A national research agency equips public robotics laboratories with humanoid robots from several makers. It is tendering for a dexterous right hand that fits all of their arms.

1. Five fingers with 22 driven joints in all, on a driven pitch wrist (60° or more each way) and the end of the forearm.
2. 300 a year at EUR 16,000 or less. Orders are renewed yearly, so tooling must pay within the first year.
3. Hand at most 210 mm long from wrist end to middle fingertip, palm at most 30 mm thick when flat, and no finger wider than 21 mm.
4. At most 1.6 kg with wrist and forearm end.
5. Carries 1 kg lastingly and 2 kg briefly, palm up, shared by four outstretched fingertips.
6. The four fingers close within 0.5 s. The thumb meets the tips of index and little finger.
7. Fingertips and palm feel 0.2 to 20 N.
8. A knock on a finger neither damages its drive nor loses its position. With power off, a person can push the fingers open.
9. Supply 48 V, working from 15 to 65 V, 200 W at most. Data: RS-485, USB and two 10BASE-T1S ports. The arm's XT30 and 12-pole M8 plugs come through a 31.5 mm bore.
10. Arm face ISO 9409-1-50-4-M6 with a 63 mm pilot. The forearm end fits inside an 80 mm sleeve.
11. Dry rooms, 5 to 40 °C. No surface above 55 °C.
12. Laboratory staff take the hand off without opening it, and change single digits with hex keys.
13. The maker has milling, turning, sheet metal work and printing in house. Its regular suppliers do casting, plastics and rubber moulding, gear cutting, anodising, circuit boards and small drives.

**Design reasoning**

## What the load asks of each axis

Each finger carries 2.5 N lastingly and 5 N briefly. From knuckle axis to fingertip pulp is 14.5 + 27 + 27 + 22 = 90.5 mm, which gives 0.23 and 0.45 N m. The finger's own weight adds about 0.03. I apply the same tip force sideways and to the thumb.

| Axis | Lever, mm | Needs, N m | Drive gives, N m |
|---|---|---|---|
| Knuckle | 90.5 | 0.26 / 0.48 | 0.35 / 0.70 |
| Finger spread | 76 | 0.19 / 0.38 | same |
| Middle joint, end joint | 49, 22 | 0.12 / 0.25, 0.06 / 0.11 | same |
| Palm fold, little finger bent | 90.5 | 0.23 / 0.45 | same |
| Thumb base, side swing | 80 | 0.20 / 0.40 | same |
| Thumb opposition | 100 | 0.25 / 0.50 | same |
| Wrist | 229 | 3.0 / 5.3 | 5 / 11 |

The wrist row includes the 0.62 kg hand at about 130 mm.

The needs lie close enough together for one drive to serve all 22 joints. That makes 6,600 equal drives a year, and it is the largest saving open to me under the price limit.

## Where 22 drives can go

| Layout | Result |
|---|---|
| Motors in the forearm, tendons to the joints | Slim fingers, but 44 lines (two per joint) cross the wrist and must be parted and re-tensioned whenever the hand comes off |
| Drive in each joint, motor in line with the reducer | With the same gears 13 + 5.6 = 18.6 mm long; with cheeks, gaps and rubber about 23.8 mm, over the limit |
| Drive in each joint, motor beside the reducer | 13 mm long; finger 18.2 mm wide. Chosen |

The motor lies 13 mm up the link from its joint. The drive's tail ends at 19.8 mm and the next barrel needs 6.5, so a link of 27 mm is about the shortest. Four fingers share one design, and the thumb shares its last two links with them.

## A drive 13 mm wide

Two spur stages (11:31 and 14:31) and a 75:1 planetary reducer make 470:1. At 360°/s the motor turns at 28,200 rpm. Its 0.0011 N m × 470 × 0.68 gives 0.35 N m. A worm would save a stage but could not be pushed back by hand.

- **Knocks.** A slip ring round the reducer's fixed ring lets go between 0.8 and 1.2 N m. That is above the drive's 0.7 and below the 1.5 that the reducer bears. One encoder magnet sits on the output itself, so a slip does not lose the position; a second sits on the motor pinion.
- **Output.** Two flats, 4 mm apart, press into a cheek 1.95 mm thick, of which the screw head's seat leaves them 1.4 mm. At 1.2 N m the pressure on them peaks near 180 MPa; 7075-T6 yields near 500.
- **Bearings.** Plain bushes. A sideways knock at the fingertip slips the spread at 1.2 / 0.076 = 16 N. That acts 90.5 mm beyond the knuckle axis, whose bearings are 13 mm apart, so about 110 N comes on the 4 mm idler stub: 110 / (4 × 1.4) = 20 MPa, against 80 allowed.

## Knuckles, palm and thumb

Two 13 mm barrels cannot share a centre, so flexion and spread are stacked 14.5 mm apart. That leaves 1.5 mm between them: a 1.1 mm web and 0.2 mm of air on each side.

Sixteen joints go to the fingers and five to the thumb. The last folds the palm's outer edge by 35°, which brings the little finger toward the thumb. A longer thumb would be the other way, but it would load the opposition drive more.

The power board lies in the heel, where there are no finger drives, and the controller lies behind the knuckle drives. The palm stays about 26 mm thick.

## Wrist and forearm

A motor along the forearm would need a bevel pair, and 0.1° of play there shows as 0.4 mm at the fingertips. I put a flat frameless motor and a size 14 strain wave gear (100:1) on the pitch axis, inside a drum 43 mm wide. A crossed roller bearing carries the output side and a ball bearing the other. A two-part yoke clamps the hand's 20 mm spigot.

The arm's bolts would be out of reach under the forearm. A separate adapter is therefore bolted to the arm first, and the forearm's skirt is fixed to it by three radial M4 screws. The outside stays at 71.2 mm.

## What one year of 300 can pay for

The hand has 20 different aluminium shapes. Casting dies at an assumed EUR 15,000 each come to EUR 1,000 a hand in the first year, and the bearing seats would still need milling. Plastic links would hold in each motor's 0.8 W. So the links are milled.

| Pieces | Material | Process | What it asks of the shape |
|---|---|---|---|
| Links, knuckle crosses, drive housings, thumb, the palm's folding edge | 7075-T6 | milled, anodised | housings open at one seam; slip-ring seats H7 |
| Palm frame, back cover, yoke, drum | 6061-T6 | milled, anodised | pocket corners that a cutter can reach |
| Spigot, wrist caps, neck, shells, flange, adapter | 6061-T6 | turned, then milled or drilled, anodised | round forms |
| 21 pads and caps | silicone | moulded | open backs, bonded on |
| Spur wheels; lay pinions | 42CrMo4; phosphor bronze | hobbed | pressed together on a knurl |
| Output hub; rotor shaft | 42CrMo4; 303 stainless | turned | seats for bearings |
| Boards | FR4 | etched, reflowed | outlines that follow the room in palm and links |

The thumb fork decides for 7075: I expect up to 280 MPa in its bridge when a slip ring lets go, which is still to be tested.

Bought: motors, reducers, slip rings, bushes, bearings, wrist gear, motor, encoder and driver, touch films, connectors and screws.

## Power, leads and touch

The supply passes a fuse, a surge clamp and an over-voltage switch, then a 12 V converter. 22 × 0.5 A makes 11 A, or 132 W. Each joint has its own small servo board. Three loose 0.6 mm cores run along each digit in the housing seams and cross each joint in an easy arc or loop. Touch films lie under the five fingertip caps and the palm pad. The palm's film ends 2 mm inside nearly all of its pad's edge, which leaves a rim of bare metal to bond the rubber on.

## Building and servicing it

1. Fill and close each link from the fingertip inward, plugging in the next link's lead before the cover goes on.
2. Screw the fingers into the palm frame from behind, the little finger on the palm's folding edge, then fit the thumb on its pivot pin.
3. Fit boards, spigot, palm pad and back cover. The hand can now be tried by itself.
4. Build the wrist in its drum, screw it to the neck, and close the forearm.
5. Screw the yoke's driven half to the wrist's output, drop the hand into the yoke, on to a blind-mating plug, and tighten three screws.
6. Bolt the adapter to the arm, plug in supply and data, and screw the forearm to the adapter from outside.

To change a finger, take off the back cover, unplug the leads, lift the controller and undo two screws. The little finger comes out with the palm's folding edge, and is held in that by two more. The thumb also needs the hand off its wrist and the spigot removed, so that its pin can be pulled out by hand, with one of the thumb drive's two M2 screws in the thread in its end. The pin slides in its bore with 0 to 0.024 mm of play (3 H7 on h8), and the spigot's flange keeps it in; pressed in, it would need a puller.

## Against the brief

| Need | Verdict |
|---|---|
| 22 joints, wrist ±60° | met: 22, ±70° |
| Price, tooling | not costed; one drive, one finger design and milling without dies serve it. Bought drives, milling hours and the rubber's moulds have to be priced before I can offer it |
| Length, palm, finger width | met: 188 mm; 26.3 flat, 28.4 with the thumb's fork, and up to about 31 as the thumb's root turns and the palm folds; 18.2 |
| 1.6 kg | 1.44 kg estimated, without the reserve named below; to be weighed |
| 1 kg / 2 kg | to be tested; torques suffice if the drives reach their ratings |
| 0.5 s | 0.28 s at full speed; run-up to be tested |
| Thumb to index and little finger | to be tested |
| Touch 0.2 to 20 N | to be tested under the rubber; the films read 0.1 to 25 N. The palm's covers about 1,900 / 2,500 = 76 % of its pad, where a patch of 11 × 34 mm would cover 15 %. Missed on the palm's folding edge, about a tenth of its rubber, which has no film; the way of a film's tail across the fold has to be worked out |
| Knocks, pushing open | to be tested on each joint |
| 15 to 65 V, 200 W | missed in part: the hand has full power only from 24 V up, and the 48 V wrist motor is slower on a low supply. 132 W for the hand and 46 W for the wrist (11 N m at 240°/s) make 178 W before losses, and probably more than 200 W with them. So the wrist driver wakes with a limit of 40 W at its inlet, and the controller lifts it only as far as the fingers leave room. At their peak, with a converter of 90 %, which I assume, that makes 132 / 0.9 + 40 = 187 W, and 13 W stay for the boards; to be tested. Will the agency accept less power below 24 V? Full power at 15 V takes over 132 / 15 = 8.8 A through the wrist |
| Ports and plugs | met: two T1S pairs, RS-485 and USB take 4 + 2 + 4 = 10 of the M8's 12 poles; both sockets lie within 14.2 mm of the bore's axis, and its radius is 15.75 |
| Arm face, 80 mm sleeve | met: 63 mm H7 pilot, four 6.6 mm holes for M6 on a 50 mm circle; 71.2 mm |
| 5 to 40 °C, surface 55 °C | to be tested; each joint's current is lowered from 48 °C, so the test must also show that 1 kg stays up in a room at 40 °C |
| Service | met: the hand and its four fingers with hex keys alone, and the thumb too, as its pin slides out by hand on one of its own screws |

There are no brakes. Without power the grasp opens and the wrist sinks to its stop. Up to 2 kg could fall on someone, so a rechargeable reserve in the forearm must keep digits and wrist holding, but never let them travel, when the supply fails or an emergency stop cuts it. A bent finger can still be pushed open at its middle joint, where the knuckle's slip ring yields at 1.2 / 0.0415 = 29 N at most. The reserve's running time, weight and room in the forearm have to be worked out.

Trade-offs I accept:

- The joints have no boots, so the hand cannot be washed.
- At full reach the thumb gives 0.35 / 0.10 = 3.5 N, which cannot balance four fingers squeezing fully.
- A straight finger cannot use its whole spread beside its neighbours, and the thumb must stand off before it opposes.
- Motors and reducers are built to order, with ratings worked out from their sizes.
- Chip pinouts and limits must be checked against data sheets before boards are ordered.

The model below has neither the reserve nor a film on the folding edge. I cannot release it without the reserve, for safety, nor without that film, which the tender asks for.

design.py (build123d, millimetres) builds the pieces and their assembly, and ends with product, the parts list, where each made piece names the folder of its shop programs. Its other words: bodies: what moves as one, the first standing still; joins: how the copies of a body hold; joints: a tree, each at 0 in the pose drawn; stops: copies that meet at the end of a range; couples: gears, screws, belts and cables; cables: drawn only; order: each copy with the way it comes from, and how far; show: about six seconds of the product at work; stands: false if it is held, hung or bolted down; mounted: what a wall, door or bench holds; part_of: the larger machine; yearly: how many are made in a year; spec: the ratings, loads, sizes and flows of such a product; drives: what moves each axis; tools: tool points with their payload; tolerances: datums, sizes and fits that matter, by piece. Part 1 of 4:

FILE: design.py
"""Five-finger robot hand with 22 driven joints, on a pitch wrist and the end of its forearm.

A link is drawn with its joint at the origin, the joint's axis along X, the link along +Z and its pad toward -Y.
"""
import math
from collections import defaultdict
from functools import cache

from build123d import *


# ---- Links
BARREL_R, HALF, BARREL_EDGE = 6.5, 6.5, 0.5  # a joint's barrel: radius, half width and edge radius
GAP = 0.15  # between barrel and cheek
CHEEK_IN, CHEEK_OUT, CHEEK_R = HALF + GAP, 8.6, 6.2
SWING = 0.2  # room round whatever turns
CROSS, PHALANX, METACARPAL, TIP = 14.5, 27, 31.2, 28.4  # axis to axis, and last axis to tip
BACK, THUMB_BACK, BACK_TAPER = 10, 12.5, 4  # a link's back: depth at its root, and degrees
BACK_HALF, BACK_R, CREASE, SIDE_R = 7.3, 2.5, 1.1, 0.8  # the back stands in from the sides, behind a crease
STOP = 0.5  # each back ends this far from the axis; the two ends are the extension stop
FLEX, THUMB_FLEX = 102, 105  # degrees for which the cheeks are relieved
WIDE_FROM, BACK_FROM = 5.6, 6.8  # where the first phalanx widens above its barrel, and where its back begins
KNUCKLE_RANGE, SPREAD_RANGE, SWING_RANGE, WRIST_RANGE, PAST = (-10, 90), 20, 25, 70, 3  # degrees; a stop lies PAST beyond the end of each
PAD_FRONT, PAD_HALF, PAD_R, PAD_SEAT, PAD_BACK = 9.3, 9, 3.5, 8.2, 1.8
RIB_PITCH, RIB_DEPTH = 1.2, 0.25
TIP_ROWS = [  # z, half width, front, back, fullness
    (-1, 8.7, -10, 10.3, 2.8), (12, 8.9, -10, 9.5, 2.8), (17, 8.8, -9.7, 8.9, 2.8), (21, 8.5, -8.6, 8.3, 2.7),
    (24, 7.6, -6.7, 7.7, 2.6), (26.5, 5.8, -3.8, 6.8, 2.4), (28, 3.2, 0, 5.5, 2.2), (TIP, 1, 2, 3.8, 2)]
CAP_SEAM = ((2.5, 0), (4.6, 30))  # y, z of the line where rubber ends and the metal back begins
NAIL_ROWS = [(13, 4.9, 2.6, 9.9, 3.4), (19, 5.1, 2.4, 9.3, 3.2), (24, 4.7, 2.4, 8.4, 2.8), (27.4, 3.2, 3.4, 7.2, 2.4), (29.2, 0.9, 4.9, 5.9, 2)]
NAIL_BED = [(6.4, 13.5, 1.6), (5.2, 30), (12, 30), (12, 13.5)]  # y, z of the ledge round the nail
WEB, CROSS_SIDE, CROSS_R = (6.7, 7.8), 12, 2.5  # the knuckle cross: faces of its web, top of its sides, and its corners
HOOD, GABLE_R = 7.4, 12  # its two stops: the inside of the hood behind the knuckle, and the ridge of its rear cheek
CROSS_WAY, PLUG_WAY = (5.1, 5.1), 4  # where the lead passes the web, and the length of the slot for its plugs
KNUCKLE_PAD_FRONT, KNUCKLE_PAD_HALF = 11.2, 9.1

# ---- The joint drive, the same in all 22 joints; places are along the joint's axis
SPLIT = 5.3  # seam between housing and cover
MODULE, BACKLASH, SHIFT = 0.3, 0.03, 0.35  # pinions are shifted out and wheels as far in
MOTOR_TEETH, LAY_TEETH, WHEEL_TEETH = 11, 14, 31
SUN_TEETH, PLANET_TEETH, RING_TEETH = 16, (14, 13), (44, 43)  # the reducer: five stepped planets between a fixed and a turning ring
PLANETARY = round((1 + RING_TEETH[0] / SUN_TEETH) / (1 - RING_TEETH[0] * PLANET_TEETH[1] / (RING_TEETH[1] * PLANET_TEETH[0])), 2)
LAY_AT = MODULE * (LAY_TEETH + WHEEL_TEETH) / 2
MOTOR_AT = LAY_AT + MODULE * (MOTOR_TEETH + WHEEL_TEETH) / 2
TAIL = 19.8
ROOM_R, LIP_W, LIP_PLAY = 5.5, 0.7, 0.04  # gear room, and the cover's lip in it
LAY_ROOM, MOTOR_ROOM = 10.2, 10.4  # under the board, which lies on the ledge round them
OUT_BUSH, IDLE_BUSH, ROOT_BUSH = (7, 8, 1.3), (4, 7, 1.5), (3, 4.5, 3)  # bore, outside, width
REDUCER_AT, MOTOR_SEAT, MOTOR_FLOOR, DECK = -5.3, -1.1, -5.7, 0.2
MOTOR_D, BELL_D, REDUCER_D, SLIP_D = 10, 9.4, 10.3, 10.8  # the slip ring's seat is bored H7
RING_SPLIT, TURNING_D = -2.4, 10.2  # the slip ring grips the reducer's fixed ring above this step; the turning ring runs free below it
BOND, RETAIN = 0.04, 0.02  # play for adhesive round motors, and for retaining compound round bearings
JOURNAL, RUNNING = 0.006, 0.03  # a k5 journal over its ball bearing's bore, and a shaft under its bush's
WHEEL_W, WHEEL_BORE, PRESS = 1, 3.5, 0.02  # each wheel is pressed on a knurl
LAY_BORE, LAY_FROM, LAY_W = 2, DECK + 0.05, 1.2
INPUT_WHEEL_AT, LAY_WHEEL_AT, GEAR_TOP = LAY_FROM, LAY_FROM + LAY_W, LAY_FROM + LAY_W + WHEEL_W
MAGNET_D, MAGNET_T, PINION_TOP = 3, 0.8, GEAR_TOP + 0.1  # the motor's pinion carries its magnet clear of the lay wheel
BOARD_AT, BOARD_T, BOARD_R, CEILING = 3.5, 0.8, 5.45, 5.9
CORE_D, LEAD_AT, LEAD_WAY, WINDOW = 0.6, 5.1, 1.8, 72  # a lead's three AWG 28 cores, their level and groove, and half the window that they swing in
LEAD_PADS, LEAD_FREE, LEAD_TURN = 4.9, 3.6, 35  # from the axis: where a drive's own lead is soldered and where it leaves its bead, so many degrees toward the pad
SOCKET, SOCKET_MOUTH, LANE = (-2, 8.1), 10.4, 2.4  # y, z of the board's socket, z of its mouth, and y of the free lane beside it
MOTOR_WIRES, SLEEVE_D, SLEEVE_BORE = 4.1, 2.5, 1.5  # y of the motor's wires, and the sleeve that lines a hole for a lead
IDLE_AT = HALF + 0.1
KEY, KEY_L, KEY_R, KEY_GRIP = 4, 7, 0.8, 0.04  # the hole for the output's two flats: width, length and corners
KEY_HEAD, HEAD_T = 8, 0.5  # their wafer-head screw
SMALL_HEAD, SMALL_CLEAR, SMALL_BORE = 2.4, 1.8, 2.6  # M1.6 wafer-head screws
FLAT_SEAT, WIDE_SEAT = HALF - HEAD_T, 7.7  # where their heads bear
CORNER_SCREW = (4.75, 17.95)
BLOCK_SCREWS = [CORNER_SCREW, (-CORNER_SCREW[0], CORNER_SCREW[1])]
BACK_SCREWS = [CORNER_SCREW, (6.9, 9.5)]  # the lower one stands 2 further back to pass the lay wheel
TIP_SCREWS = [(-2.7, 19.4), (0.7, 19.9)]
PLATE_SCREWS, PLATE_PILOT = [(-2.5, 7.4), (2.8, 19)], ((-2.5, 11.5), (-2.5, 15))
THUMB_SCREWS, THUMB_PILOT = [(8.4, 9.5), (8.2, 19)], ((8.5, 13), (8.5, 15.6))
PILOT_W, PILOT_T, LEAD_IN = 2, 0.6, 0.3
FOOT_HALF, FOOT_END, FOOT_SIDE, FOOT_HOLES = 2.25, 23.6, 4.2, [(-4.2, 21.8), (2, 21.8)]
BED_END = TAIL + 0.2  # where the step under a foot begins
CORE_DRILL = {1.6: 1.25, 2: 1.6, 2.5: 2.05, 3: 2.5, 4: 3.3, 10: 9.25}  # M10 is fine, 0.75
FILM_T, FILM_FROM, FILM_HALF, FILM_TAIL = 0.2, 9, 5.2, 3  # the touch array round the pulp and end of a fingertip, and y of its tail

# ---- Palm, measured from the middle of the heel
HEEL = 130  # above the forearm's flange
PALM_FRONT, PALM_SEAM, PALM_BACK, PALM_R, PALM_BACK_R, PALM_PAD_SEAT = -12.5, 9.3, 13.5, 5, 3, -10.8
FINGER_Y = -2
KNUCKLES = {"index": (26.8, 79.2, 6), "middle": (6.5, 90.2, 0), "ring": (-12.8, 80.2, -6), "little": (-32.6, 66, -10)}  # x, z, lean
SPREAD = {"index": 0, "middle": 0, "ring": 0, "little": -4}
PALM_SIDES = [(-23, -8), (-32.8, 12, 40), (-37.6, 34), (-37.6, 90), (36.4, 90), (32.3, 42, 60), (31.6, 14.5, 8), (24.6, 7.5, 8), (22.6, -8)]
PALM_TOP = [(-45, 0), (40, 0), (40, 65), (16.6, 67.4, 3.5), (15, 79.6, 1.5), (-1.7, 79.6, 1.5), (-2.6, 71.6, 3.5), (-19.7, 69.8, 1.5),
            (-18, 26.1, 2.2), (-45, 21.4)]
PALM_PAD = [(-40, 1.2), (22, 1.2, 2), (22, 5.6, 2), (-1.2, 12.6, 7), (1.4, 45.2, 6), (40, 45.2), (40, 63.7), (15.4, 66.2, 4.5), (13.9, 78.3, 1),
            (-0.5, 78.3, 1), (-1.4, 70.4, 4.5), (-18.3, 68.6, 1), (-16.7, 25, 3.4), (-40, 21)]
PALM_RIBS = [(-40, 2.2), (17, 2.2, 1), (17, 6, 1), (-2.3, 11.8, 8), (0.4, 46.2, 7), (25, 46.2, 1), (27, 60, 2), (13.9, 65, 4), (12.8, 77.2, 1),
             (0.6, 77.2, 1), (-0.4, 69.4, 5), (-17.2, 67.6, 1), (-15.6, 24.1, 4.4), (-40, 20)]
RIB_CENTRE, PALM_RIB_PITCH, PALM_RIB_DEPTH = (-84, 126), 4, 0.6
PALM_ROOM = [(-24.6, 5.5, 3), (9, 5.5, 3), (9, 14.8, 2.6), (-0.3, 16.4, 2.6), (3.9, 42.6, 2.6), (30.2, 38.5, 2.6), (31.4, 61, 2.6), (-17.6, 61, 2.6),
             (-16.5, 24.6, 4), (-31, 22, 3)]
HEEL_ROOM = [(-23.5, 5.5, 3), (9, 5.5, 3), (9, 14.8, 2.6), (-0.3, 16.4, 2.6), (1.6, 28, 2.6), (-16.5, 28, 2.6), (-16.5, 24.6), (-29.6, 22.2, 3)]
COVER_ROOM = [(-22.6, 5.5, 3), (9, 5.5, 3), (9, 14.8, 2.6), (-0.3, 16.4, 2.6), (3.9, 42.6, 2.6), (29.6, 38.8, 2.6), (31, 60.4, 2.6), (12.4, 60.4, 1), (12.4, 65, 2.6),
              (-16.8, 65, 2.6), (-15.6, 24.6, 4), (-26.4, 22.6, 2.6)]
COVER_SCREWS, POST_D = [(-2.7, 68.2), (15.4, 63.4), (-29.6, 20), (19.5, 8)], 4.6
CONTROL_BOARD = [(-15.8, 26, 1), (0.4, 26, 1), (3.2, 43.6, 1), (28.4, 41, 1), (28.4, 60.2, 1), (-16.8, 60.2, 1), (-16.4, 45.6, 1), (-13.2, 45.6, 1), (-13.2, 34.2, 1),
                 (-16, 34.2, 1)]  # its notch passes the leads of little finger and fold
CONTROL_AT, CONTROL_SCREWS, MAIN_BOARD_T = 8, [(-13.4, 48.8), (15.4, 56.8)], 1.2
TOP_ROW, SIDE_ROW = 56.6, -8.6
PORTS = {  # the controller's sockets, on its back: x, z, and the way that the lead comes in, round the board's edge
    "index": (23.4, 55.9, 180), "middle": (8.2, TOP_ROW, -90), "opposition": (0.9, TOP_ROW, -90), "ring": (-6.4, TOP_ROW, -90), "touch": (-13.7, TOP_ROW, -90),
    "little": (SIDE_ROW, 43.2, 0), "fold": (SIDE_ROW, 35.9, 0), "thumb": (23.6, 48.2, 90), "host": (-7.7, 29, 90)}
SUPPLY_PORT = (-7.7, 31, 90)  # on its palm side, with the mouth at the free edge over the heel
POWER_BOARD = [(-23.2, 5.9, 2.6), (8.3, 5.9, 2.4), (8.3, 14.2, 2), (-1, 15.8, 3), (0.7, 27.2, 2), (-26, 22.4, 1), (-26, 14, 1)]
POWER_AT, POWER_SCREWS = -5, [(-20.8, 9.2), (-2.8, 23.8)]
POWER_IN, POWER_OUT = (-11.2, 19.6), [(x, z) for x in (-4.6, -2.4) for z in (16.9, 19.1)]  # its inlet socket, and the holes for the 12 V link
CONVERTER, GAP_PAD, PAD_SQUEEZE = (-14.4, 13.5), (7, 14, 1), 0.2  # the thermal pad under the converter's transistor and catch diode, squeezed by a fifth on a rib of the frame
PALM_FILM = [(-24.7, 3.2, 1), (15, 3.2, 1), (15, 5.6, 1), (-3.3, 11.1, 8), (-0.5, 47.2, 7), (29.3, 47.2, 1), (30.6, 62.6, 1), (13.6, 64.4, 5), (12.1, 76.3, 1), (1.3, 76.3, 1),
             (0.4, 68.6, 5), (-16.2, 66.8, 1), (-14.6, 23.3, 4), (-31, 20.4, 1), (-28.9, 12)]  # the pad is bonded on the rim of 2 that it leaves
FILM_HOLE, FILM_SLEEVE = (-8.6, 52.2), (4, 5)  # the hole passes the plug on the film's tail
FOLD_AT, SEGMENT_TOP, SEGMENT_SIDE = -32.4, -10.3, -9.4  # the palm segment, measured from the little knuckle
SEGMENT_FOOT = FOLD_AT - CHEEK_OUT
SEGMENT_EDGE = (4.6, 1.2)  # its inner front edge at top and foot
SPIGOT_D, SPIGOT_BORE, SPIGOT_L, FLANGE_D, FLANGE_T = 20, 10, 10.5, 37, 3
FLANGE_FLATS, SPIGOT_LOCK, SPIGOT_NOTCH = (-11, 12.5), -5.5, -8.5  # unequal flats let the hand seat one way only; z of its lock screw and of the leads' notch
SPIGOT_SCREWS, SPIGOT_DOWEL = [(x, y) for x in (-13, 13) for y in (-6.5, 6.5)], (-15, 0)

# ---- Thumb root, measured from the middle of the side swing's barrel
ROOT, ROOT_LEAN = (19.3, -6, 26.3), 10
PIVOT, PIVOT_PIN = (2.1, 7.2), 18  # x, y of the opposition axis, and the length of its lower pin
THRUST_D, THRUST_T, END_PLAY = 7.5, 0.75, 0.05  # the flange of the bush on that pin stands on the recess's floor, and keeps the swivel on its key
STOP_ARM, STOP_FACE = 7, 3  # the swivel's lug, which lands inside the back cover when the thumb is pushed backward: its reach from that axis, and its face
RECESS_SIDE, RECESS_FLOOR, RECESS_ROOF, RECESS_R, RECESS_BEVEL = -16.5, -11, 12.3, 4, 3.6
RECESS_LEAN = (1.4, 11.6)  # its side wall leans out so far, from that depth, for the fully opposed thumb
RECESS_RIM = [(50, -0.8), (50, 43.9), (2.4, 43.9, 5.5), (-0.6, 13.6, 6)]
FORK_REACH, FORK_R, FORK_SCREWS, PLATE_BEVEL = 21.8, 7, [(10.2, -4.5), (10.2, 4.5)], 0.9
BRIDGE_FRONT, BRIDGE_BACK, BRIDGE_TOP = -6, -1.5, 11.6
BRIDGE = [(BRIDGE_FRONT, FORK_R), (BRIDGE_BACK, FORK_R), (BRIDGE_BACK, BRIDGE_TOP), (BRIDGE_FRONT, 10.1)]
BRIDGE_R, BUTTRESS = 1, (8.5, 13)  # its inside corners; x of top and foot of the slope on which it runs down into the fork
BRIDGE_BEVEL = [(-9.3, -7.2), (-4.4, -10), (-9.3, -12)]  # x, y of the corner that would meet the recess at full swing
THUMB_LEAN, THUMB_BEND, THUMB_BASE_RANGE = 4.5, -3.5, (-11, 100)  # from where the thumb lies against the palm, to wide round a bottle
THUMB_HEEL, THUMB_WAY, THUMB_SLEEVE = 3, 13.8, (2.2, 3)  # the metacarpal's stop face; y where the leads leave the swivel, and their sleeve
THUMB_BEAD, BEAD_TURN = (-4.8, 12.4), -10  # x, y where they leave their bead, which swings as far to one side of the back as to the other, and its degrees

# ---- Wrist and forearm, measured from the wrist axis
WRIST = 82  # above the forearm's flange
YOKE_ROWS = [  # z, half width, front, back, fullness
    (-26.6, 26, -2.5, 2.5, 6), (-25.6, 27.5, -7.5, 7.5, 6), (-22.5, 29, -14.5, 14.5, 6), (-16, 30.6, -21.5, 21.5, 6), (-7, 31.7, -25.2, 25.2, 6),
    (3, 32, -25.8, 25.8, 6), (18, 31.3, -25, 25, 5.4), (34, 29.8, -23.6, 23.6, 4.3), (43.3, 28.8, -22.6, 22.6, 3.6)]
COLLAR_UNDER, COLLAR_TOP, YOKE_IN, YOKE_FILLET, YOKE_SLIT = 34, 47.3, 23.5, 6, 0.3
COLLAR_BEVEL = [YOKE_ROWS[-1], (COLLAR_TOP, 24.5, -18.5, 18.5, 3.6)]
CHEEK_FACET = ((YOKE_IN, 19), (29, 27))  # x, y of the bevel along the cheeks' inner edges
CLAMP_SCREWS, CLAMP_SEAT = [(-17.6, 38.6), (17.6, 38.6)], 10
CLAMP_BORE, CLAMP_SCOOP, LOCK_SEAT = 5.4, 16.5, -21.5  # the counterbores; x of the scoop's round end before each clamp screw; and of the lock screw's seat
DOG_R, DOG_W, DOG_HALF, DOG_DEEP = 16.7, 2.8, 10, 3  # the wrist's stop: a dog on the yoke in a groove of the output cap
HUB_SCREWS, HUB_SEAT, HUB_D, HUB_FACE = [(0, 8.5), (8.5, 0), (0, -8.5), (-8.5, 0)], 28.7, 24, 26.2
DRUM_R, DRUM_HALF, DRUM_SEAM, LUG_R, LUG_END, LUG_ANGLE = 27.3, 21.5, 18.5, 30, -11.5, 33
DRUM_FOOT, DRUM_FOOT_HALF, EAR_T, EAR_HALF, EAR_SCREW = -27.5, 19, 2, 16, (13.2, -24)
FOOT_PLAY, DRUM_DOWEL, CUP_PILOT = 0.02, (0, 13), (9, 1.5)
DRUM_SCREWS = [(x, y) for x in (-7, 7) for y in (-15.5, 15.5)]  # they pull the drum's foot down on the neck, and carry the wrist's torque
SPLINE_D, SPLINE_AT, SPLINE_W, SPLINE_CIRCLE, CUP_END, CUP_CIRCLE = 50, 1, 4.5, 44, 12, 14.5  # size 14 flat strain wave gear
SPLINE_PILOT, CAP_PLAY = (38, 2), 0.2  # the circular spline's h6 pilot centres the output cap, which stands free of the drum's bore
LIP_SEAL, SEAL_GRIP, RING_GRIP = (HUB_D, 28, 3), 0.1, 0.012  # the output's seal and its interference, and that of the roller bearing's M6 seat
STATOR_D, STATOR_AT, STATOR_W, ROTOR_D, ROTOR_BORE, GENERATOR_BORE, GENERATOR_CIRCLE = 38, -7.5, 7, 22, 16, 8, 12
BULKHEAD, IDLE_CAP_IN, IDLE_CAP_CIRCLE, REGISTER = (-12, -8.5), -19, 48.5, 2.1  # the last is the length of the idler cap's register
CROSS_ROLLER, WRIST_IDLER, ROTOR_BEARING, NOSE_BEARING = (20, 31, 5), (15, 21, 4), (6, 10, 3), (3, 7, 3)  # CRBT205, 6702, MR106, 683
TRUNNION_BORE, YOKE_WAY, YOKE_WAY_FLOOR, DRUM_WAY, DRUM_WAY_AT, NECK_ROOF = 11.5, 6.6, -28.3, 4.6, -14.4, 3.5
PLUG_D, PLUG_NOSE, PLUG_TAIL, HAND_SOCKET_TOP = 6.5, 5, -17, 4  # the hand's connector: its nose, x of the plug's tail, and the socket's top above the heel
ENCODER_SCREWS = [(-9, 0), (9, 0)]
NECK_R, NECK_FROM, NECK_TOP_R, PLATE_T = 32.5, 41, 27.5, 6  # the forearm is measured from its flange
SHELL_OUT = [(35.6, PLATE_T), (35.2, 42, 300), (33.6, 77, 30), (31, 87.3)]
SHELL_IN = [(29.3, 87.3), (31.2, 76.5, 30), (NECK_R + 0.05, 44, 200), (NECK_R + 0.05, PLATE_T)]
SADDLE = [(-40, 0), (40, 0), (40, 46.5), (27, 43.5, 16), (17, 47, 9), (10.3, 87.2, 5), (-10.3, 87.2, 5), (-17, 47, 9), (-27, 43.5, 16), (-40, 46.5)]
ARM_PILOT, ARM_RECESS, ARM_CIRCLE, ARM_BOLT, ARM_DOWEL = 63, 1.5, 50, 6.6, 6  # the arm's face is ISO 9409-1-50-4-M6
ARM_BORE, BOLT_SEAT, BOLT_ROOM = 31.5, 6.5, 11  # the adapter's bore for the arm's plugs, and the counterbores for its bolts
ADAPTER_RIM, ADAPTER_D, SKIRT, ADAPTER_SCREW_AT = 4, 64, 9, 9.3  # the flange's skirt stands on the adapter's rim, and is screwed to its boss from outside
RING_IN, NECK_BORE, RING_TOP, PLATE_UNDER = 20.5, 30.3, 15, 1.5  # a ring on the flange centres the neck
NECK_SCREWS, NECK_SCREW_AT, NECK_SCREW_SUNK = (0, 90, 270), 11, 0.2  # degrees, so that the neck goes on one way only
SHELL_SCREWS, SHELL_SEAT = [(x, NECK_SCREW_AT) for x in (-6, 6)], 33.5
DRIVER_SCREWS, DRIVER_FOOT, DRIVER_TOP = [(13.5, -6), (13.5, 6)], 2, 26  # the wrist driver stands upright on the flange
POWER_SOCKET, DATA_SOCKET, CAPACITOR = (-6, -6), (-6, 7), (-24, 6.5)  # both sockets lie within the bore of the arm's face


# ---------------------------------------------------------------- Sketches and features
CUT, KEEP, HERE = Mode.SUBTRACT, Mode.INTERSECT, Location()
PLANES = {"X": Plane.YZ, "Y": Plane.XZ, "Z": Plane.XY}
WAYS = {"X": Vector(1, 0, 0), "Y": Vector(0, 1, 0), "Z": Vector(0, 0, 1)}


def polar(radius, degrees, centre=(0, 0)):
    return centre[0] + radius * math.cos(math.radians(degrees)), centre[1] + radius * math.sin(math.radians(degrees))


def circle_of(diameter, count, start=0):
    return [polar(diameter / 2, start + 360 * k / count) for k in range(count)]


def outline(*corners):
    """A face through corners (u, v), or (u, v, radius) where the corner is rounded."""
    spots, bends = [Vector(c[0], c[1]) for c in corners], []
    for k, corner in enumerate(corners):
        at = spots[k]
        a, b = (spots[k - 1] - at).normalized(), (spots[(k + 1) % len(spots)] - at).normalized()
        half, r = math.acos(max(-1, min(1, a.dot(b)))) / 2, corner[2] if len(corner) > 2 else 0
        bends.append((at + a * r / math.tan(half), at + (a + b).normalized() * (r / math.sin(half) - r), at + b * r / math.tan(half)) if r else (at,))
    edges = []
    for bend, following in zip(bends, bends[1:] + bends[:1]):
        edges += [Edge.make_three_point_arc(*bend)] if len(bend) > 1 else []
        edges += [Edge.make_line(bend[-1], following[0])] if (bend[-1] - following[0]).length > 1e-6 else []
    face = Face(Wire(edges))
    return face if face.normal_at().Z > 0 else -face


def panel(u0, v0, u1, v1, r=0):
    return outline((u0, v0, r), (u1, v0, r), (u1, v1, r), (u0, v1, r))


def disc(d, at=(0, 0)):
    return Face(Wire.make_circle(d / 2, Plane((*at, 0))))


def slot(width, a, b):
    along = (Vector(b) - Vector(a)).normalized() * width / 2
    across, a, b = Vector(-along.Y, along.X), Vector(a) - along, Vector(b) + along
    return outline(*((p.X, p.Y, width / 2) for p in (a - across, b - across, b + across, a + across)))


def arc_slot(width, radius, middle, half):
    """A slot with round ends along a circle, so many degrees to either side of its middle."""
    inner, outer = radius - width / 2, radius + width / 2
    on = lambda r, k: Vector(polar(r, middle + k * half))
    end = lambda k: Vector(polar(width / 2, middle + k * (half + 90), polar(radius, middle + k * half)))
    arcs = [(on(outer, -1), on(outer, 0), on(outer, 1)), (on(outer, 1), end(1), on(inner, 1)), (on(inner, 1), on(inner, 0), on(inner, -1)), (on(inner, -1), end(-1), on(outer, -1))]
    return Face(Wire([Edge.make_three_point_arc(*arc) for arc in arcs]))


def cleared(sketch, r):
    """What a cutter of radius r can clear of a pocket."""
    with BuildSketch(mode=Mode.PRIVATE) as pocket:
        add(sketch)
        offset(amount=-r)
        offset(amount=r)
    return pocket.sketch_local


def prism(sketch, axis, start, end, mode=Mode.ADD, at=HERE):
    """Extrudes a sketch along an axis. Its u, v are y, z for X; x, z for Y; x, y for Z."""
    placed = at * Pos(WAYS[axis] * start) * PLANES[axis].location
    way = (at * Pos(WAYS[axis])).position - at.position
    return extrude([placed * f for f in sketch.faces()], amount=abs(end - start), dir=way * (end - start), mode=mode)


def holes(d, spots, axis, start, end, at=HERE):
    prism(Sketch([disc(d, spot) for spot in spots]), axis, start, end, CUT, at)


def tapped(d, spots, axis, mouth, end, at=HERE):
    """Blind threads, with the core hole that runs on under the tap."""
    holes(d, spots, axis, mouth, end, at)
    holes(CORE_DRILL[d], spots, axis, end, end + math.copysign(1.6 * (d - CORE_DRILL[d]), end - mouth), at)


def flare(wide, narrow, spot, axis, mouth, way, at=HERE):
    """A 90 degree cone at a hole's mouth; way is the side that the mouth looks to."""
    origin = (PLANES[axis].location * Pos(spot)).position + WAYS[axis] * mouth
    add(at * Solid.make_cone(wide / 2, narrow / 2, (wide - narrow) / 2, Plane(origin, z_dir=WAYS[axis] * -way)), mode=CUT)


def seat(d, spot, axis, mouth, end, at=HERE, lead_in=LEAD_IN):
    """A bore that something is pressed or slid into."""
    holes(d, [spot], axis, mouth, end, at)
    flare(d + 2 * lead_in, d, spot, axis, mouth, math.copysign(1, mouth - end), at)


def countersunk(d, spots, axis, face, end):
    """Seats for ISO 10642 heads."""
    holes(d + 0.4, spots, axis, face, end)
    for spot in spots:
        flare(2.24 * d, d + 0.4, spot, axis, face, math.copysign(1, face - end))


def turned(*profile, axis=Axis.Z, mode=Mode.ADD):
    """Revolves corners (radius, place along the axis)."""
    plane = Plane.XZ if axis == Axis.Z else Plane(origin=(0, 0, 0), x_dir=(0, 1, 0), z_dir=(0, 0, -1))
    return revolve(plane * outline(*profile), axis, mode=mode)


def section(z, half, front, back, fullness):
    """A superellipse at height z: fullness 2 is an ellipse, 6 nearly square."""
    points = []
    for k in range(48):
        c, s = polar(1, 7.5 * k - 86.25)
        reach = (abs(c) ** fullness + abs(s) ** fullness) ** (-1 / fullness)
        points.append(Vector(half * reach * c, (front + back) / 2 + (back - front) / 2 * reach * s, z))
    return Wire([Edge.make_spline(points, periodic=True, parameters=list(range(49)))])


def sculpt(rows, count=22):
    """A smooth solid through rows of sections, resampled at even steps on curves that never overshoot them."""
    steps = [math.hypot(b[0] - a[0], max(abs(v - u) for u, v in zip(a[1:4], b[1:4]))) for a, b in zip(rows, rows[1:])]
    rates = [[(v - u) / h for u, v in zip(a, b)] for a, b, h in zip(rows, rows[1:], steps)]
    slopes = [rates[0], *([2 * p * q / (p + q) if p * q > 0 else 0 for p, q in zip(a, b)] for a, b in zip(rates, rates[1:])), rates[-1]]
    wires = []
    for i in range(count):
        s, k = i * sum(steps) / (count - 1), 0
        while k < len(steps) - 1 and s > steps[k]:
            s, k = s - steps[k], k + 1
        t, h = s / steps[k], steps[k]
        wires.append(section(*((1 + 2 * t) * (1 - t) ** 2 * a + t * (1 - t) ** 2 * h * p + t * t * (3 - 2 * t) * b + t * t * (t - 1) * h * q
                               for a, b, p, q in zip(rows[k], rows[k + 1], slopes[k], slopes[k + 1]))))
    return Solid.make_loft(wires)


def gear(teeth, shift):
    """Involute spur teeth of 20 degrees, the first on +X."""
    pitch_r = MODULE * teeth / 2
    base, tip, root = pitch_r * math.cos(math.radians(20)), pitch_r + (1 + shift) * MODULE, pitch_r - (1.25 - shift) * MODULE
    involute = lambda r: math.degrees(math.tan(a := math.acos(min(1, base / r))) - a)
    half = lambda r: 90 / teeth + math.degrees((shift * MODULE * math.tan(math.radians(20)) - BACKLASH / 2) / pitch_r) + involute(pitch_r) - involute(r)
    edges = []
    for k in range(teeth):
        on = lambda r, side, tooth=k: Vector(polar(r, 360 * tooth / teeth + side * half(r)))
        edges += [Edge.make_three_point_arc(on(root, -1), on(pitch_r, -1), on(tip, -1)), Edge.make_line(on(tip, -1), on(tip, 1)),
                  Edge.make_three_point_arc(on(tip, 1), on(pitch_r, 1), on(root, 1)), Edge.make_line(on(root, 1), on(root, -1, k + 1))]
    return Face(Wire(edges))


# ---------------------------------------------------------------- Features that the joints share
SIDEWAYS = Rot(0, 0, 90)  # the spread drive lies sideways in the first phalanx
LEAD_FLOOR, STUB_END = BOARD_AT + BOARD_T - 0.05, IDLE_AT + IDLE_BUSH[2] - 0.1
TAIL_WAY = slot(2 * LEAD_WAY + 1, (0, MOTOR_AT + 3), (0, TAIL + 1))  # for two leads


def barrel(length, at=HERE, mode=Mode.ADD):
    """A joint's barrel and the flat flanks that run on from it, with rounded edges."""
    half = outline((0, -HALF), (BARREL_R, -HALF, BARREL_EDGE), (BARREL_R, HALF, BARREL_EDGE), (0, HALF))
    revolve(at * Plane(origin=(0, 0, 0), x_dir=(0, -1, 0), z_dir=(0, 0, 1)).location * half, Axis(at.position, (at * Pos(1, 0, 0)).position - at.position), 180, mode=mode)
    prism(panel(-HALF, -BARREL_R, HALF, BARREL_R, BARREL_EDGE), "Z", 0, length, mode, at)


def drive_room(screws, at=HERE):
    """Seats for output bush, slip ring, motor and lay gear, the room for the gears, a ledge for the board, and the cover's threads."""
    prism(slot(2 * ROOM_R, (0, 0), (0, MOTOR_AT)), "X", BOARD_AT, SPLIT, CUT, at)
    prism(disc(2 * ROOM_R) + panel(-LAY_ROOM / 2, 0, LAY_ROOM / 2, MOTOR_AT) + disc(MOTOR_ROOM, (0, MOTOR_AT)), "X", DECK, BOARD_AT, CUT, at)
    seat(SLIP_D, (0, 0), "X", DECK, RING_SPLIT, at, LEAD_IN / 4)
    holes(TURNING_D + 0.2, [(0, 0)], "X", RING_SPLIT, REDUCER_AT, at)
    seat(OUT_BUSH[1], (0, 0), "X", REDUCER_AT, -HALF, at, LEAD_IN / 2)
    seat(MOTOR_D + BOND, (0, MOTOR_AT), "X", DECK, MOTOR_SEAT, at, LEAD_IN / 2)
    holes(BELL_D + 0.3, [(0, MOTOR_AT)], "X", MOTOR_SEAT, MOTOR_FLOOR, at)
    tapped(1.6, [(0, LAY_AT)], "X", DECK, DECK - 3.2, at)
    tapped(1.6, screws, "X", SPLIT, 1, at)


def cover_features(screws, bears, at=HERE):
    """Locating lip, room over the board, screw seats, and the stub that runs in the idler bush."""
    prism(slot(2 * (ROOM_R - LIP_PLAY), (0, 0), (0, MOTOR_AT)), "X", BOARD_AT + BOARD_T + 0.2, SPLIT, at=at)
    prism(slot(2 * (ROOM_R - LIP_W), (0, 0), (0, MOTOR_AT)), "X", BOARD_AT, CEILING, CUT, at)
    prism(disc(IDLE_BUSH[0] - RUNNING), "X", HALF, STUB_END, at=at)
    holes(SMALL_CLEAR, screws, "X", SPLIT, bears, at)
    holes(SMALL_BORE, screws, "X", bears, bears + 5, at)


def lead_ways(*ways, window=True, at=HERE):
    """Grooves in the seam for the leads: a window through which one crosses the joint over its axis, and their other ways."""
    fan = outline((0, 0), *(polar(BARREL_R + 1.5, -90 + WINDOW * k / 2) for k in range(-2, 3)))
    for way in (*ways, *([fan & disc(2 * BARREL_R + 0.2)] if window else [])):
        prism(way, "X", LEAD_FLOOR, CEILING, CUT, at)


def key_seat(at=HERE, open_to=None):
    """The drive cheek's hole, tight on the key's flats. A fork in one piece has a slot that widens toward its mouth; there the screw's head centres the key."""
    side = [(KEY / 2, -KEY_L / 2, KEY_R), *([(KEY / 2, KEY_L / 2 - KEY_R), (KEY / 2 + 2 * LEAD_IN, 9)] if open_to else [(KEY / 2, KEY_L / 2, KEY_R)])]
    corners = [(sign * u, v * (open_to or 1), *r) for sign in (1, -1) for u, v, *r in side[::sign]]
    prism(outline(*corners), "X", -CHEEK_OUT, -CHEEK_IN, CUT, at)
    holes(KEY_HEAD + 0.1, [(0, 0)], "X", -CHEEK_OUT - 1, HEAD_T - CHEEK_OUT, at)


def idler_seat(at=HERE, open_to=None):
    """The idler cheek's seat for its bush: blind, or through with a slot for the stub."""
    if open_to:
        seat(IDLE_BUSH[1] + RETAIN, (0, 0), "X", CHEEK_OUT, CHEEK_IN, at)
        prism(slot(IDLE_BUSH[0] + 0.2, (0, 0), (0, 9 * open_to)), "X", CHEEK_IN, CHEEK_OUT, CUT, at)
    else:
        seat(IDLE_BUSH[1] + RETAIN, (0, 0), "X", CHEEK_IN, IDLE_AT + IDLE_BUSH[2], at)


def swept(radius, flex):
    """What the neighbouring link sweeps about a joint, seen from the link that rises from it."""
    touch = polar(radius, 180 - flex)
    return disc(2 * radius) + outline((0, 0), touch, polar(20, 270 - flex, touch), (-20, -20), (0, -20))


def fork_gap(length, flex=FLEX):
    """Room between the cheeks for the next link."""
    touch = polar(BARREL_R + SWING, 180 + flex, (0, length))
    return disc(2 * (BARREL_R + SWING), (0, length)) + outline((0, length), touch, polar(15, 90 + flex, touch), (-15, length + 9), (BARREL_R + SWING, length + 9),
                                                               (BARREL_R + SWING, length))


def skirt(start, end):
    """A pad's side, which lies in a recess of the link."""
    return outline((-12, start + 1), (PAD_BACK, start - 1.2, 1.6), (PAD_BACK, end - 3, 3), (-4.6, end + 2.8, 1.6), (-BARREL_R, end), (-12, end))


def link_body(length, back, root, pad):
    """The wide part of a link: flat sides that end in cheeks, a tapering rounded back, and recesses for the pad."""
    prism(panel(-CHEEK_OUT, -30, CHEEK_OUT, -CREASE, SIDE_R) + panel(-BACK_HALF, -20, BACK_HALF, 0, BACK_R), "Z", -6, length + 8, at=Pos(0, back, 3) * Rot(BACK_TAPER, 0, 0))
    heel, toe = BARREL_R + 1.3, BARREL_R + 0.9 + (back - BACK) / 2  # the back's two ends are bevelled from these stop edges
    flank = outline((-BARREL_R, STOP), (heel, STOP), (heel + 7, STOP + 10), (toe + 7, length - STOP - 10), (toe, length - STOP), (0, length - STOP),
                    (-CHEEK_R + 0.02, length), (-BARREL_R, length - 6))
    prism(flank + disc(2 * CHEEK_R, (0, length)) - root, "X", -CHEEK_OUT, CHEEK_OUT, KEEP)
    prism(fork_gap(length), "X", -CHEEK_IN, CHEEK_IN, CUT)
    for side in (-1, 1):
        prism(skirt(*pad), "X", side * PAD_SEAT, side * PAD_HALF, CUT)
    key_seat(Pos(0, 0, length))
    idler_seat(Pos(0, 0, length))


def beyond(x, mode, at=HERE):
    """Keeps or cuts all that lies past a seam."""
    prism(panel(-40, -40, 40, 60), "X", x, 40, mode, at)


def plate_features(screws, pilot, at=HERE):
    """A side plate is located by a pilot and held by two screws."""
    prism(slot(PILOT_W - 0.03, *pilot), "X", CHEEK_IN - PILOT_T + 0.1, CHEEK_IN, at=at)
    holes(SMALL_CLEAR, screws, "X", CHEEK_IN, WIDE_SEAT, at)
    holes(SMALL_BORE, screws, "X", WIDE_SEAT, PAD_HALF, at)


def plate_seat(screws, pilot, at=HERE):
    prism(slot(PILOT_W, *pilot), "X", CHEEK_IN - PILOT_T, CHEEK_IN, CUT, at)
    tapped(1.6, screws, "X", CHEEK_IN, WIDE_SEAT - 4.55, at)


# ---------------------------------------------------------------- Fingers
FIRST_PAD, MIDDLE_PAD, THUMB_PAD = (7.1, 18.4), (8, 19.2), (9.4, 23.4)  # where each pad begins and ends
GUIDE = (2.6, TAIL + 0.2)  # y, z where the middle phalanx holds the end joint's lead
BACK_WAY = outline((-1.2, 16), (-1.2, 17.6, 1), (GUIDE[0] - LEAD_WAY / 2, 19.6, 1), (GUIDE[0] - LEAD_WAY / 2, 22), (GUIDE[0] + LEAD_WAY / 2, 22), (GUIDE[0] + LEAD_WAY / 2, 16))
FIRST_WAY, FILM_WAY = slot(LEAD_WAY + 0.4, (-3.2, 15.2), (-LEAD_AT, TAIL + 0.4)), slot(1.6, (FILM_TAIL, 16), (FILM_TAIL, 22))
CROSS_FACE = outline((-CHEEK_OUT, -9), (CHEEK_OUT, -9), (CHEEK_OUT, CROSS_SIDE, 0.8), (CHEEK_R, CROSS_SIDE, 1.6), (CHEEK_R, CROSS + CHEEK_R, CHEEK_R),
                     (-CHEEK_R, CROSS + CHEEK_R, CHEEK_R), (-CHEEK_R, CROSS_SIDE, 1.6), (-CHEEK_OUT, CROSS_SIDE, 0.8))
# The cross's rear cheek is gabled: the back of the first phalanx lands on either slope
GABLE = [(x, CROSS + (BACK_FROM - abs(x) * math.sin(math.radians(SPREAD_RANGE + PAST))) / math.cos(math.radians(SPREAD_RANGE + PAST)), r)
         for x, r in ((CHEEK_OUT, 0.8), (0, GABLE_R), (-CHEEK_OUT, 0.8))]
# Its hood reaches so far down that it lands on the back of the knuckle block
HOOD_END = (BARREL_R - HOOD * math.cos(math.radians(PAST - KNUCKLE_RANGE[0]))) / math.sin(math.radians(PAST - KNUCKLE_RANGE[0]))
TIP_CORE = [(-BARREL_R, 7.6), (BARREL_R, 7.6), (BARREL_R, 13), (4.2, 21.8), (-3.6, 21.8, 2), (-BARREL_R, 17, 6)]


def block_body(start, end, at=HERE):
    """A drive's housing or cover: barrel and tail, on one side of the seam."""
    barrel(TAIL, at)
    prism(panel(-BARREL_R, -9, BARREL_R, TAIL, 1.2), "X", start, end, KEEP, at)


def make_drive_block():
    with BuildPart() as block:
        block_body(-9, SPLIT)
        prism(panel(-HALF, TAIL, FOOT_SIDE, FOOT_END), "Y", -FOOT_HALF, FOOT_HALF)
        holes(2.2, FOOT_HOLES, "Y", -FOOT_HALF, FOOT_HALF)
        drive_room(BLOCK_SCREWS)
        lead_ways(TAIL_WAY)
    return block.part


def make_drive_cover():
    with BuildPart() as cover:
        block_body(SPLIT, 9)
        cover_features(BLOCK_SCREWS, FLAT_SEAT)
        lead_ways(TAIL_WAY)
    return cover.part


def make_knuckle_cross():
    spread = Pos(0, 0, CROSS) * SIDEWAYS
    with BuildPart() as cross:
        # Two forks, back to back on a web
        prism(outline((-CHEEK_R, -CHEEK_R, CHEEK_R), (1.6, -CHEEK_R, CHEEK_R), (HOOD, HOOD_END), (CHEEK_OUT, HOOD_END, 0.5), (CHEEK_OUT, 30), (-CHEEK_OUT, 30),
                      (-CHEEK_OUT, WEB[0]), (-CHEEK_R, WEB[0], 1.6)), "X", -CHEEK_OUT, CHEEK_OUT)
        prism(outline((-CHEEK_OUT, -9), (CHEEK_OUT, -9), *GABLE), "Y", -9, 9, KEEP)
        prism(panel(-9, 0, 9, 30) - CROSS_FACE, "Y", -9, CHEEK_IN, CUT)
        prism(panel(-CHEEK_OUT, -CHEEK_OUT, CHEEK_OUT, CHEEK_OUT, CROSS_R), "Z", -9, 30, KEEP)
        prism(panel(-CHEEK_IN, -9, CHEEK_IN, WEB[0]), "Y", -9, HOOD, CUT)
        prism(panel(-CHEEK_IN, CROSS_SIDE - 1.5, CHEEK_IN, 30), "X", -9, 9, CUT)
        prism(panel(-CHEEK_IN, -CHEEK_IN, CHEEK_IN, CHEEK_IN, 1.6), "Z", WEB[1], 30, CUT)
        prism(disc(SLEEVE_D, CROSS_WAY) + slot(LEAD_WAY, *((CROSS_WAY[0] - x, CROSS_WAY[1] - 0.3) for x in (0, PLUG_WAY))), "Z", *WEB, CUT)
        for at, way in ((HERE, -1), (spread, 1)):
            key_seat(at, way)
            idler_seat(at, way)
    return cross.part


@cache
def first_phalanx():
    with BuildPart() as link:
        link_body(PHALANX, BACK, panel(-12, -1, 12, WIDE_FROM) + panel(HALF, 0, 12, BACK_FROM), FIRST_PAD)
        barrel(9, SIDEWAYS)
    return link.part


def make_first_phalanx():
    with BuildPart() as link:
        add(first_phalanx())
        beyond(CHEEK_IN, CUT)
        prism(panel(-9, -9, 9, TAIL), "X", SPLIT, 12, CUT, SIDEWAYS)
        drive_room(BACK_SCREWS, SIDEWAYS)
        lead_ways(FIRST_WAY, at=SIDEWAYS)
        prism(slot(LEAD_WAY, (LEAD_AT + 0.05, TAIL - 0.5), (LEAD_AT - 0.5, 23)), "X", LEAD_AT - 1.2, CHEEK_IN, CUT)
        plate_seat(PLATE_SCREWS, PLATE_PILOT)
    return link.part


def make_first_phalanx_cover():
    with BuildPart() as cover:
        add(first_phalanx())
        prism(panel(-CHEEK_IN + 0.05, -9, 9, TAIL - 0.05), "X", SPLIT, 12, KEEP, SIDEWAYS)
        cover_features(BACK_SCREWS, WIDE_SEAT, SIDEWAYS)
        lead_ways(FIRST_WAY, at=SIDEWAYS)
    return cover.part


def make_first_phalanx_plate():
    with BuildPart() as plate:
        add(first_phalanx())
        beyond(CHEEK_IN, KEEP)
        plate_features(PLATE_SCREWS, PLATE_PILOT)
    return plate.part


@cache
def middle_phalanx():
    with BuildPart() as link:
        link_body(PHALANX, BACK, swept(BARREL_R - 0.05, FLEX), MIDDLE_PAD)
        barrel(9)
    return link.part


def make_middle_phalanx():
    with BuildPart() as link:
        add(middle_phalanx())
        beyond(SPLIT, CUT)
        drive_room(BACK_SCREWS)
        lead_ways(BACK_WAY)
    return link.part


def make_middle_phalanx_cover():
    with BuildPart() as cover:
        add(middle_phalanx())
        beyond(SPLIT, KEEP)
        cover_features(BACK_SCREWS, WIDE_SEAT)
        lead_ways(BACK_WAY)
    return cover.part


@cache
def fingertip():
    return sculpt(TIP_ROWS)


@cache
def end_phalanx():
    """The metal of a fingertip: the rounded back and its nail, the barrel, and the core under the cap."""
    heel = BARREL_R + 1.3
    with BuildPart() as link:
        add(fingertip())
        prism(outline(*NAIL_BED), "X", -10, 10, CUT)
        add(sculpt(NAIL_ROWS, 12))
        prism(outline(CAP_SEAM[0], (heel, STOP), (heel + 7, STOP + 10), (heel + 7, 30), CAP_SEAM[1]) - swept(BARREL_R - 0.05, FLEX) - panel(-9, -9, heel, STOP), "X", -10, 10, KEEP)
        barrel(TIP_CORE[0][1])
        prism(outline(*TIP_CORE), "X", -HALF, HALF)
    return link.part


def make_end_phalanx():
    with BuildPart() as link:
        add(end_phalanx())
        beyond(SPLIT, CUT)
        drive_room(TIP_SCREWS)
        lead_ways(FILM_WAY)
    return link.part


def make_end_phalanx_cover():
    with BuildPart() as cover:
        add(end_phalanx())
        beyond(SPLIT, KEEP)
        cover_features(TIP_SCREWS, FLAT_SEAT)
        lead_ways(FILM_WAY)
    return cover.part


# ---------------------------------------------------------------- Rubber: each piece is an outer form less what it is bonded on
def ribs(front, start, count, pitch=RIB_PITCH):
    """Grooves across a face that lies at y = -front."""
    for k in range(count):
        z = start + k * pitch
        prism(outline((-front - 0.5, z - 0.9 * pitch / 2), (-front + RIB_DEPTH, z - pitch / 8), (-front + RIB_DEPTH, z + pitch / 8), (-front - 0.5, z + 0.9 * pitch / 2)), "X", -12, 12, CUT)


@cache
def band_form(start, end):
    low, high = start + 3.4, end - 2.3
    with BuildPart() as form:
        prism(panel(-PAD_HALF, -PAD_FRONT, PAD_HALF, 9, PAD_R), "Z", 0, 30)
        prism(skirt(start, end) & outline((-BARREL_R + 2.8, start - 3.2), (-PAD_FRONT - 0.7, low + 0.8), (-PAD_FRONT - 0.7, high - 0.5), (-BARREL_R, end), (-BARREL_R, 30), (5, 30), (5, 0)), "X", -10, 10, KEEP)
        count = round((high - low) / RIB_PITCH)
        ribs(PAD_FRONT, (low + high - (count - 1) * RIB_PITCH) / 2, count)
    return form.part


@cache
def band_core():
    with BuildPart() as core:
        prism(panel(-PAD_SEAT, -BARREL_R, PAD_SEAT, 12), "Z", -2, 32)
    return core.part


def band(span):
    with BuildPart() as pad:
        add(band_form(*span))
        add(band_core(), mode=CUT)
    return pad.part


def make_first_pad():
    return band(FIRST_PAD)


def make_middle_pad():
    return band(MIDDLE_PAD)


def make_thumb_pad():
    return band(THUMB_PAD)


@cache
def knuckle_pad_form():
    half, front = KNUCKLE_PAD_HALF, KNUCKLE_PAD_FRONT
    plan = outline((-half, -CHEEK_IN), (-half, 2.6 - front, 2.2), (0, -front, 17), (half, 2.6 - front, 2.2), (half, -CHEEK_IN))
    with BuildPart() as form:
        prism(plan, "Z", 0, 30)
        prism(outline((-10, 8.6), (10, 8.6), (10, CROSS + 3), (0, CROSS + 6.9, 9), (-10, CROSS + 3)), "Y", -12, 0, KEEP)
        prism(outline((-CHEEK_OUT - 0.6, 9.2), (-CHEEK_OUT - 0.6, 10.6), (-front, 11.8), (-front, 18.8), (-CHEEK_OUT - 0.6, 21), (0, 21), (0, 9.2)), "X", -10, 10, KEEP)
        for k in range(5):
            prism(panel(-7.4, -12, 7.4, -CHEEK_OUT) - Pos(0, RIB_DEPTH) * plan, "Z", 12.2 + 1.4 * k, 12.7 + 1.4 * k, CUT)
    return form.part


@cache
def knuckle_pad_core():
    with BuildPart() as core:
        prism(CROSS_FACE, "Y", -CHEEK_OUT, 0)
        prism(panel(-CHEEK_OUT, -CHEEK_OUT, CHEEK_OUT, CHEEK_OUT, CROSS_R), "Z", 0, 30, KEEP)
        prism(panel(-10, CROSS + 2.6, 10, 30), "Y", -CHEEK_OUT, 0)
    return core.part

def make_knuckle_pad():
    with BuildPart() as pad:
        add(knuckle_pad_form())
        add(knuckle_pad_core(), mode=CUT)
    return pad.part


@cache
def tip_cap_form():
    with BuildPart() as form:
        add(fingertip())
        prism(outline((-BARREL_R, 7.8), (CAP_SEAM[0][0] + 0.4, 6.4), CAP_SEAM[1], (-12, 30), (-12, 13.4)) & outline(CAP_SEAM[0], CAP_SEAM[1], (-14, 30), (-14, 0)), "X", -10, 10, KEEP)
        for k in range(7):
            z = 13.6 + RIB_PITCH * k
            front = 10 - 0.017 * (z - 12) ** 2
            prism(outline((-12, z - 0.6), (-front + 0.3, z - 0.12), (-front + 0.3, z + 0.12), (-12, z + 0.6)), "X", -9, 9, CUT)
    return form.part


def tip_film(end):
    """The touch array's side view: a skin over the core's front and end, as far back as y = end."""
    with BuildSketch(mode=Mode.PRIVATE) as skin:
        add(outline(*TIP_CORE))
        offset(amount=FILM_T, kind=Kind.INTERSECTION)
        add(panel(-9, FILM_FROM, end, 30), mode=KEEP)
    return skin.sketch_local


@cache
def tip_cap_core():
    with BuildPart() as core:
        prism(outline((-BARREL_R, 0), (BARREL_R, 0), *TIP_CORE[2:]), "X", -HALF, HALF)
        prism(tip_film(9), "X", -FILM_HALF, FILM_HALF)
    return core.part


def make_tip_cap():
    with BuildPart() as cap:
        add(tip_cap_form())
        add(tip_cap_core(), mode=CUT)
    return cap.part


# ---------------------------------------------------------------- Thumb
SWING_DRIVE = Rot(-90, 0, 0)  # the side swing's drive: its tail points to the back of the hand
BASE_FORK = Pos(FORK_REACH, 0, 0) * Rot(0, 0, -90)  # the thumb's base joint, as its fork holds it
FORK_SIDE = outline((CHEEK_IN, -FORK_R, 1), (FORK_REACH + FORK_R, -FORK_R, FORK_R), (FORK_REACH + FORK_R, FORK_R, FORK_R), (CHEEK_IN, FORK_R))
FORK_PLATE_SCREWS = [(x - FORK_REACH, z) for x, z in FORK_SCREWS]
FORK_PILOT = ((9.4 - FORK_REACH, -1.6), (9.4 - FORK_REACH, 1.6))
FORK_WALL = FORK_REACH - BARREL_R - 2 * SWING
FORK_WAY = outline((CHEEK_IN - 1, 0.9), (12.2, 0.9, 2), (FORK_WALL + 1, -2.4), (FORK_WALL + 1, -5), (11.4, -0.9, 1), (CHEEK_IN - 1, -0.9))  # x, z of the thumb's lead
BEAD = Pos(*THUMB_BEAD, BARREL_R) * Rot(0, 0, BEAD_TURN)
SWIVEL_FOOT = RECESS_FLOOR + END_PLAY + THRUST_T
PIN_TOP = RECESS_FLOOR + ROOT_BUSH[2] + 0.4
SWIVEL_WAY = slot(THUMB_SLEEVE[1], (-7, THUMB_WAY), (-3, THUMB_WAY)) + disc(4.4, (-3.2, THUMB_WAY + 0.5))


def make_thumb_swivel():
    x, y = PIVOT
    lands = lambda u: (x + u, y + (PALM_SEAM - ROOT[1] - y - u * math.sin(math.radians(PAST))) / math.cos(math.radians(PAST)), 1)
    lug = [(x + STOP_ARM, y + 3, 1), lands(STOP_ARM), lands(STOP_ARM - STOP_FACE)]  # it stops the opposition, with its face flat on the back cover
    with BuildPart() as swivel:
        block_body(-9, SPLIT, SWING_DRIVE)
        # A post with the socket for the opposition drive's key, and under it a boss for the lower bush, with the lug
        prism(panel(x - 4.3, y - 3.4, x + 4.3, y + 3.4, 1), "Z", BARREL_R, RECESS_ROOF - GAP)
        prism(outline((x - 4.3, y + 4, 1), (x - 4.3, y - 4, 1), (x + 4.3, y - 4, 1), (x + 4.3, y + 3), *lug), "Z", -BARREL_R, SWIVEL_FOOT)
        prism(panel(0, -BARREL_R - 0.1, TAIL, BARREL_R + 0.1), "X", SPLIT, x + STOP_ARM, CUT)  # the cover lies between them
        prism(panel(x - KEY_L / 2, y - KEY / 2, x + KEY_L / 2, y + KEY / 2, KEY_R), "Z", RECESS_ROOF - 1.8, RECESS_ROOF, CUT)
        seat(ROOT_BUSH[1], PIVOT, "Z", SWIVEL_FOOT, PIN_TOP + 0.3)
        drive_room(BLOCK_SCREWS, SWING_DRIVE)
        lead_ways(SWIVEL_WAY, window=False, at=SWING_DRIVE)
    return swivel.part


def make_swing_cover():
    stop = math.radians(SWING_RANGE + PAST)
    nose, half = CHEEK_OUT / math.cos(stop), 2.1
    with BuildPart() as cover:
        block_body(SPLIT, 9)
        cover_features(BLOCK_SCREWS, FLAT_SEAT)
        lead_ways(SWIVEL_WAY, window=False)
        # The thumb's lead turns out into the fork through an arc that is open at the rim, so that the cover goes on over it
        prism(arc_slot(2.6, 4.5, -90, SWING_RANGE) + arc_slot(2.6, 5.9, -90, SWING_RANGE), "X", BOARD_AT, HALF, CUT)
        # The back of the fork lands on either slope of this rib's nose
        side = [(half, nose + half * math.tan(stop)), (half, TAIL - 1, 1)]
        prism(outline((0, nose, 2), *side, *((-y, *rest) for y, *rest in side[::-1])), "X", HALF, STUB_END)
    return cover.part


def make_thumb_fork():
    wall, stop = FORK_WALL, THUMB_BASE_RANGE[1] + PAST
    heel = lambda y: polar(y, -stop, polar(THUMB_HEEL, 90 - stop, (FORK_REACH, 0)))  # the metacarpal's stop face, opened that far
    with BuildPart() as fork:
        prism(FORK_SIDE, "Y", -CHEEK_IN, CHEEK_OUT)
        prism(outline((wall, -9), (40, -9), (40, 9), polar(10, 90 - THUMB_BASE_RANGE[0], (wall, -0.5)), (wall, -0.5)), "Y", -CHEEK_IN, CHEEK_IN, CUT)
        prism(outline(heel(5), (*heel(8.3), 0.3), (FORK_REACH - 2.5, heel(8.3)[1], 2), (wall, 1 - FORK_R)), "Y", CHEEK_IN, CHEEK_OUT)  # the lug that stops it
        prism(FORK_WAY, "Y", -CHEEK_IN, -LEAD_FLOOR, CUT)
        # The bridge reaches over the swivel's barrel to its key
        arm = outline(BRIDGE[3], BRIDGE[0], (-CHEEK_R, -CHEEK_R, CHEEK_R - 0.2), (CHEEK_R, -CHEEK_R, CHEEK_R), (CHEEK_R, 8.6, 5), BRIDGE[2])
        prism(arm, "X", -CHEEK_OUT, -CHEEK_IN)
        prism(outline(*BRIDGE), "X", -CHEEK_IN, BUTTRESS[1])
        prism(outline((BUTTRESS[0], BRIDGE_TOP), (BUTTRESS[1], FORK_R), (BUTTRESS[1], BRIDGE_TOP)), "Y", BRIDGE_FRONT, BRIDGE_BACK, CUT)
        prism(panel(-CHEEK_IN, FORK_R - BRIDGE_R, CHEEK_IN, FORK_R) - panel(-CHEEK_IN, 0, CHEEK_IN, FORK_R, BRIDGE_R), "Y", BRIDGE_FRONT, BRIDGE_BACK)
        prism(outline(*BRIDGE_BEVEL), "Z", -5, 15, CUT, Rot(-SWING_RANGE, 0, 0))
        key_seat(open_to=-1)
        holes(IDLE_BUSH[1] + RETAIN, [(0, 0)], "X", CHEEK_IN, wall + 1)
        prism(slot(IDLE_BUSH[0] + 0.2, (0, 0), (0, -9)), "X", CHEEK_IN, CHEEK_OUT, CUT)
        key_seat(BASE_FORK)
        plate_seat(FORK_PLATE_SCREWS, FORK_PILOT, BASE_FORK)
    return fork.part


def make_thumb_fork_plate():
    with BuildPart() as plate:
        prism(FORK_SIDE & panel(CHEEK_IN + 1, -9, 40, 9), "Y", -CHEEK_OUT, -CHEEK_IN)
        chamfer(plate.faces().sort_by(Axis.Y)[0].edges(), PLATE_BEVEL)
        idler_seat(BASE_FORK)
        plate_features(FORK_PLATE_SCREWS, FORK_PILOT, BASE_FORK)
    return plate.part


@cache
def metacarpal():
    with BuildPart() as link:
        link_body(METACARPAL, THUMB_BACK, swept(FORK_R + SWING, THUMB_FLEX) + panel(0, 0, 14, THUMB_HEEL), THUMB_PAD)
    return link.part


def make_thumb_metacarpal():
    with BuildPart() as link:
        add(metacarpal())
        beyond(CHEEK_IN, CUT)
        # Room for the base drive, whose foot is screwed to the step behind it
        prism(outline((-9, 0), (BARREL_R + 0.05, 0), (BARREL_R + 0.05, BED_END, 1.55), (FOOT_HALF, BED_END), (FOOT_HALF, 27), (-9, 27)), "X", -HALF - 0.05, 9, CUT)
        tapped(2, FOOT_HOLES, "Y", FOOT_HALF, FOOT_HALF + 4.4)
        prism(slot(LEAD_WAY + 0.4, (1.2, TAIL + 0.8), (3.4, 25.6)), "X", LEAD_FLOOR, CHEEK_IN, CUT)
        plate_seat(THUMB_SCREWS, THUMB_PILOT)
    return link.part


def make_thumb_plate():
    with BuildPart() as plate:
        add(metacarpal())
        beyond(CHEEK_IN, KEEP)
        plate_features(THUMB_SCREWS, THUMB_PILOT)
    return plate.part


# ---------------------------------------------------------------- Palm
KNUCKLE = {name: Pos(x, FINGER_Y, z) * Rot(0, lean, 0) for name, (x, z, lean) in KNUCKLES.items()}
TAIL_DOWN = Rot(180, 0, 0)
FOLD_IN_SEGMENT = Pos(0, 0, FOLD_AT) * Rot(0, -90, 0) * TAIL_DOWN  # cover up, tail into the palm
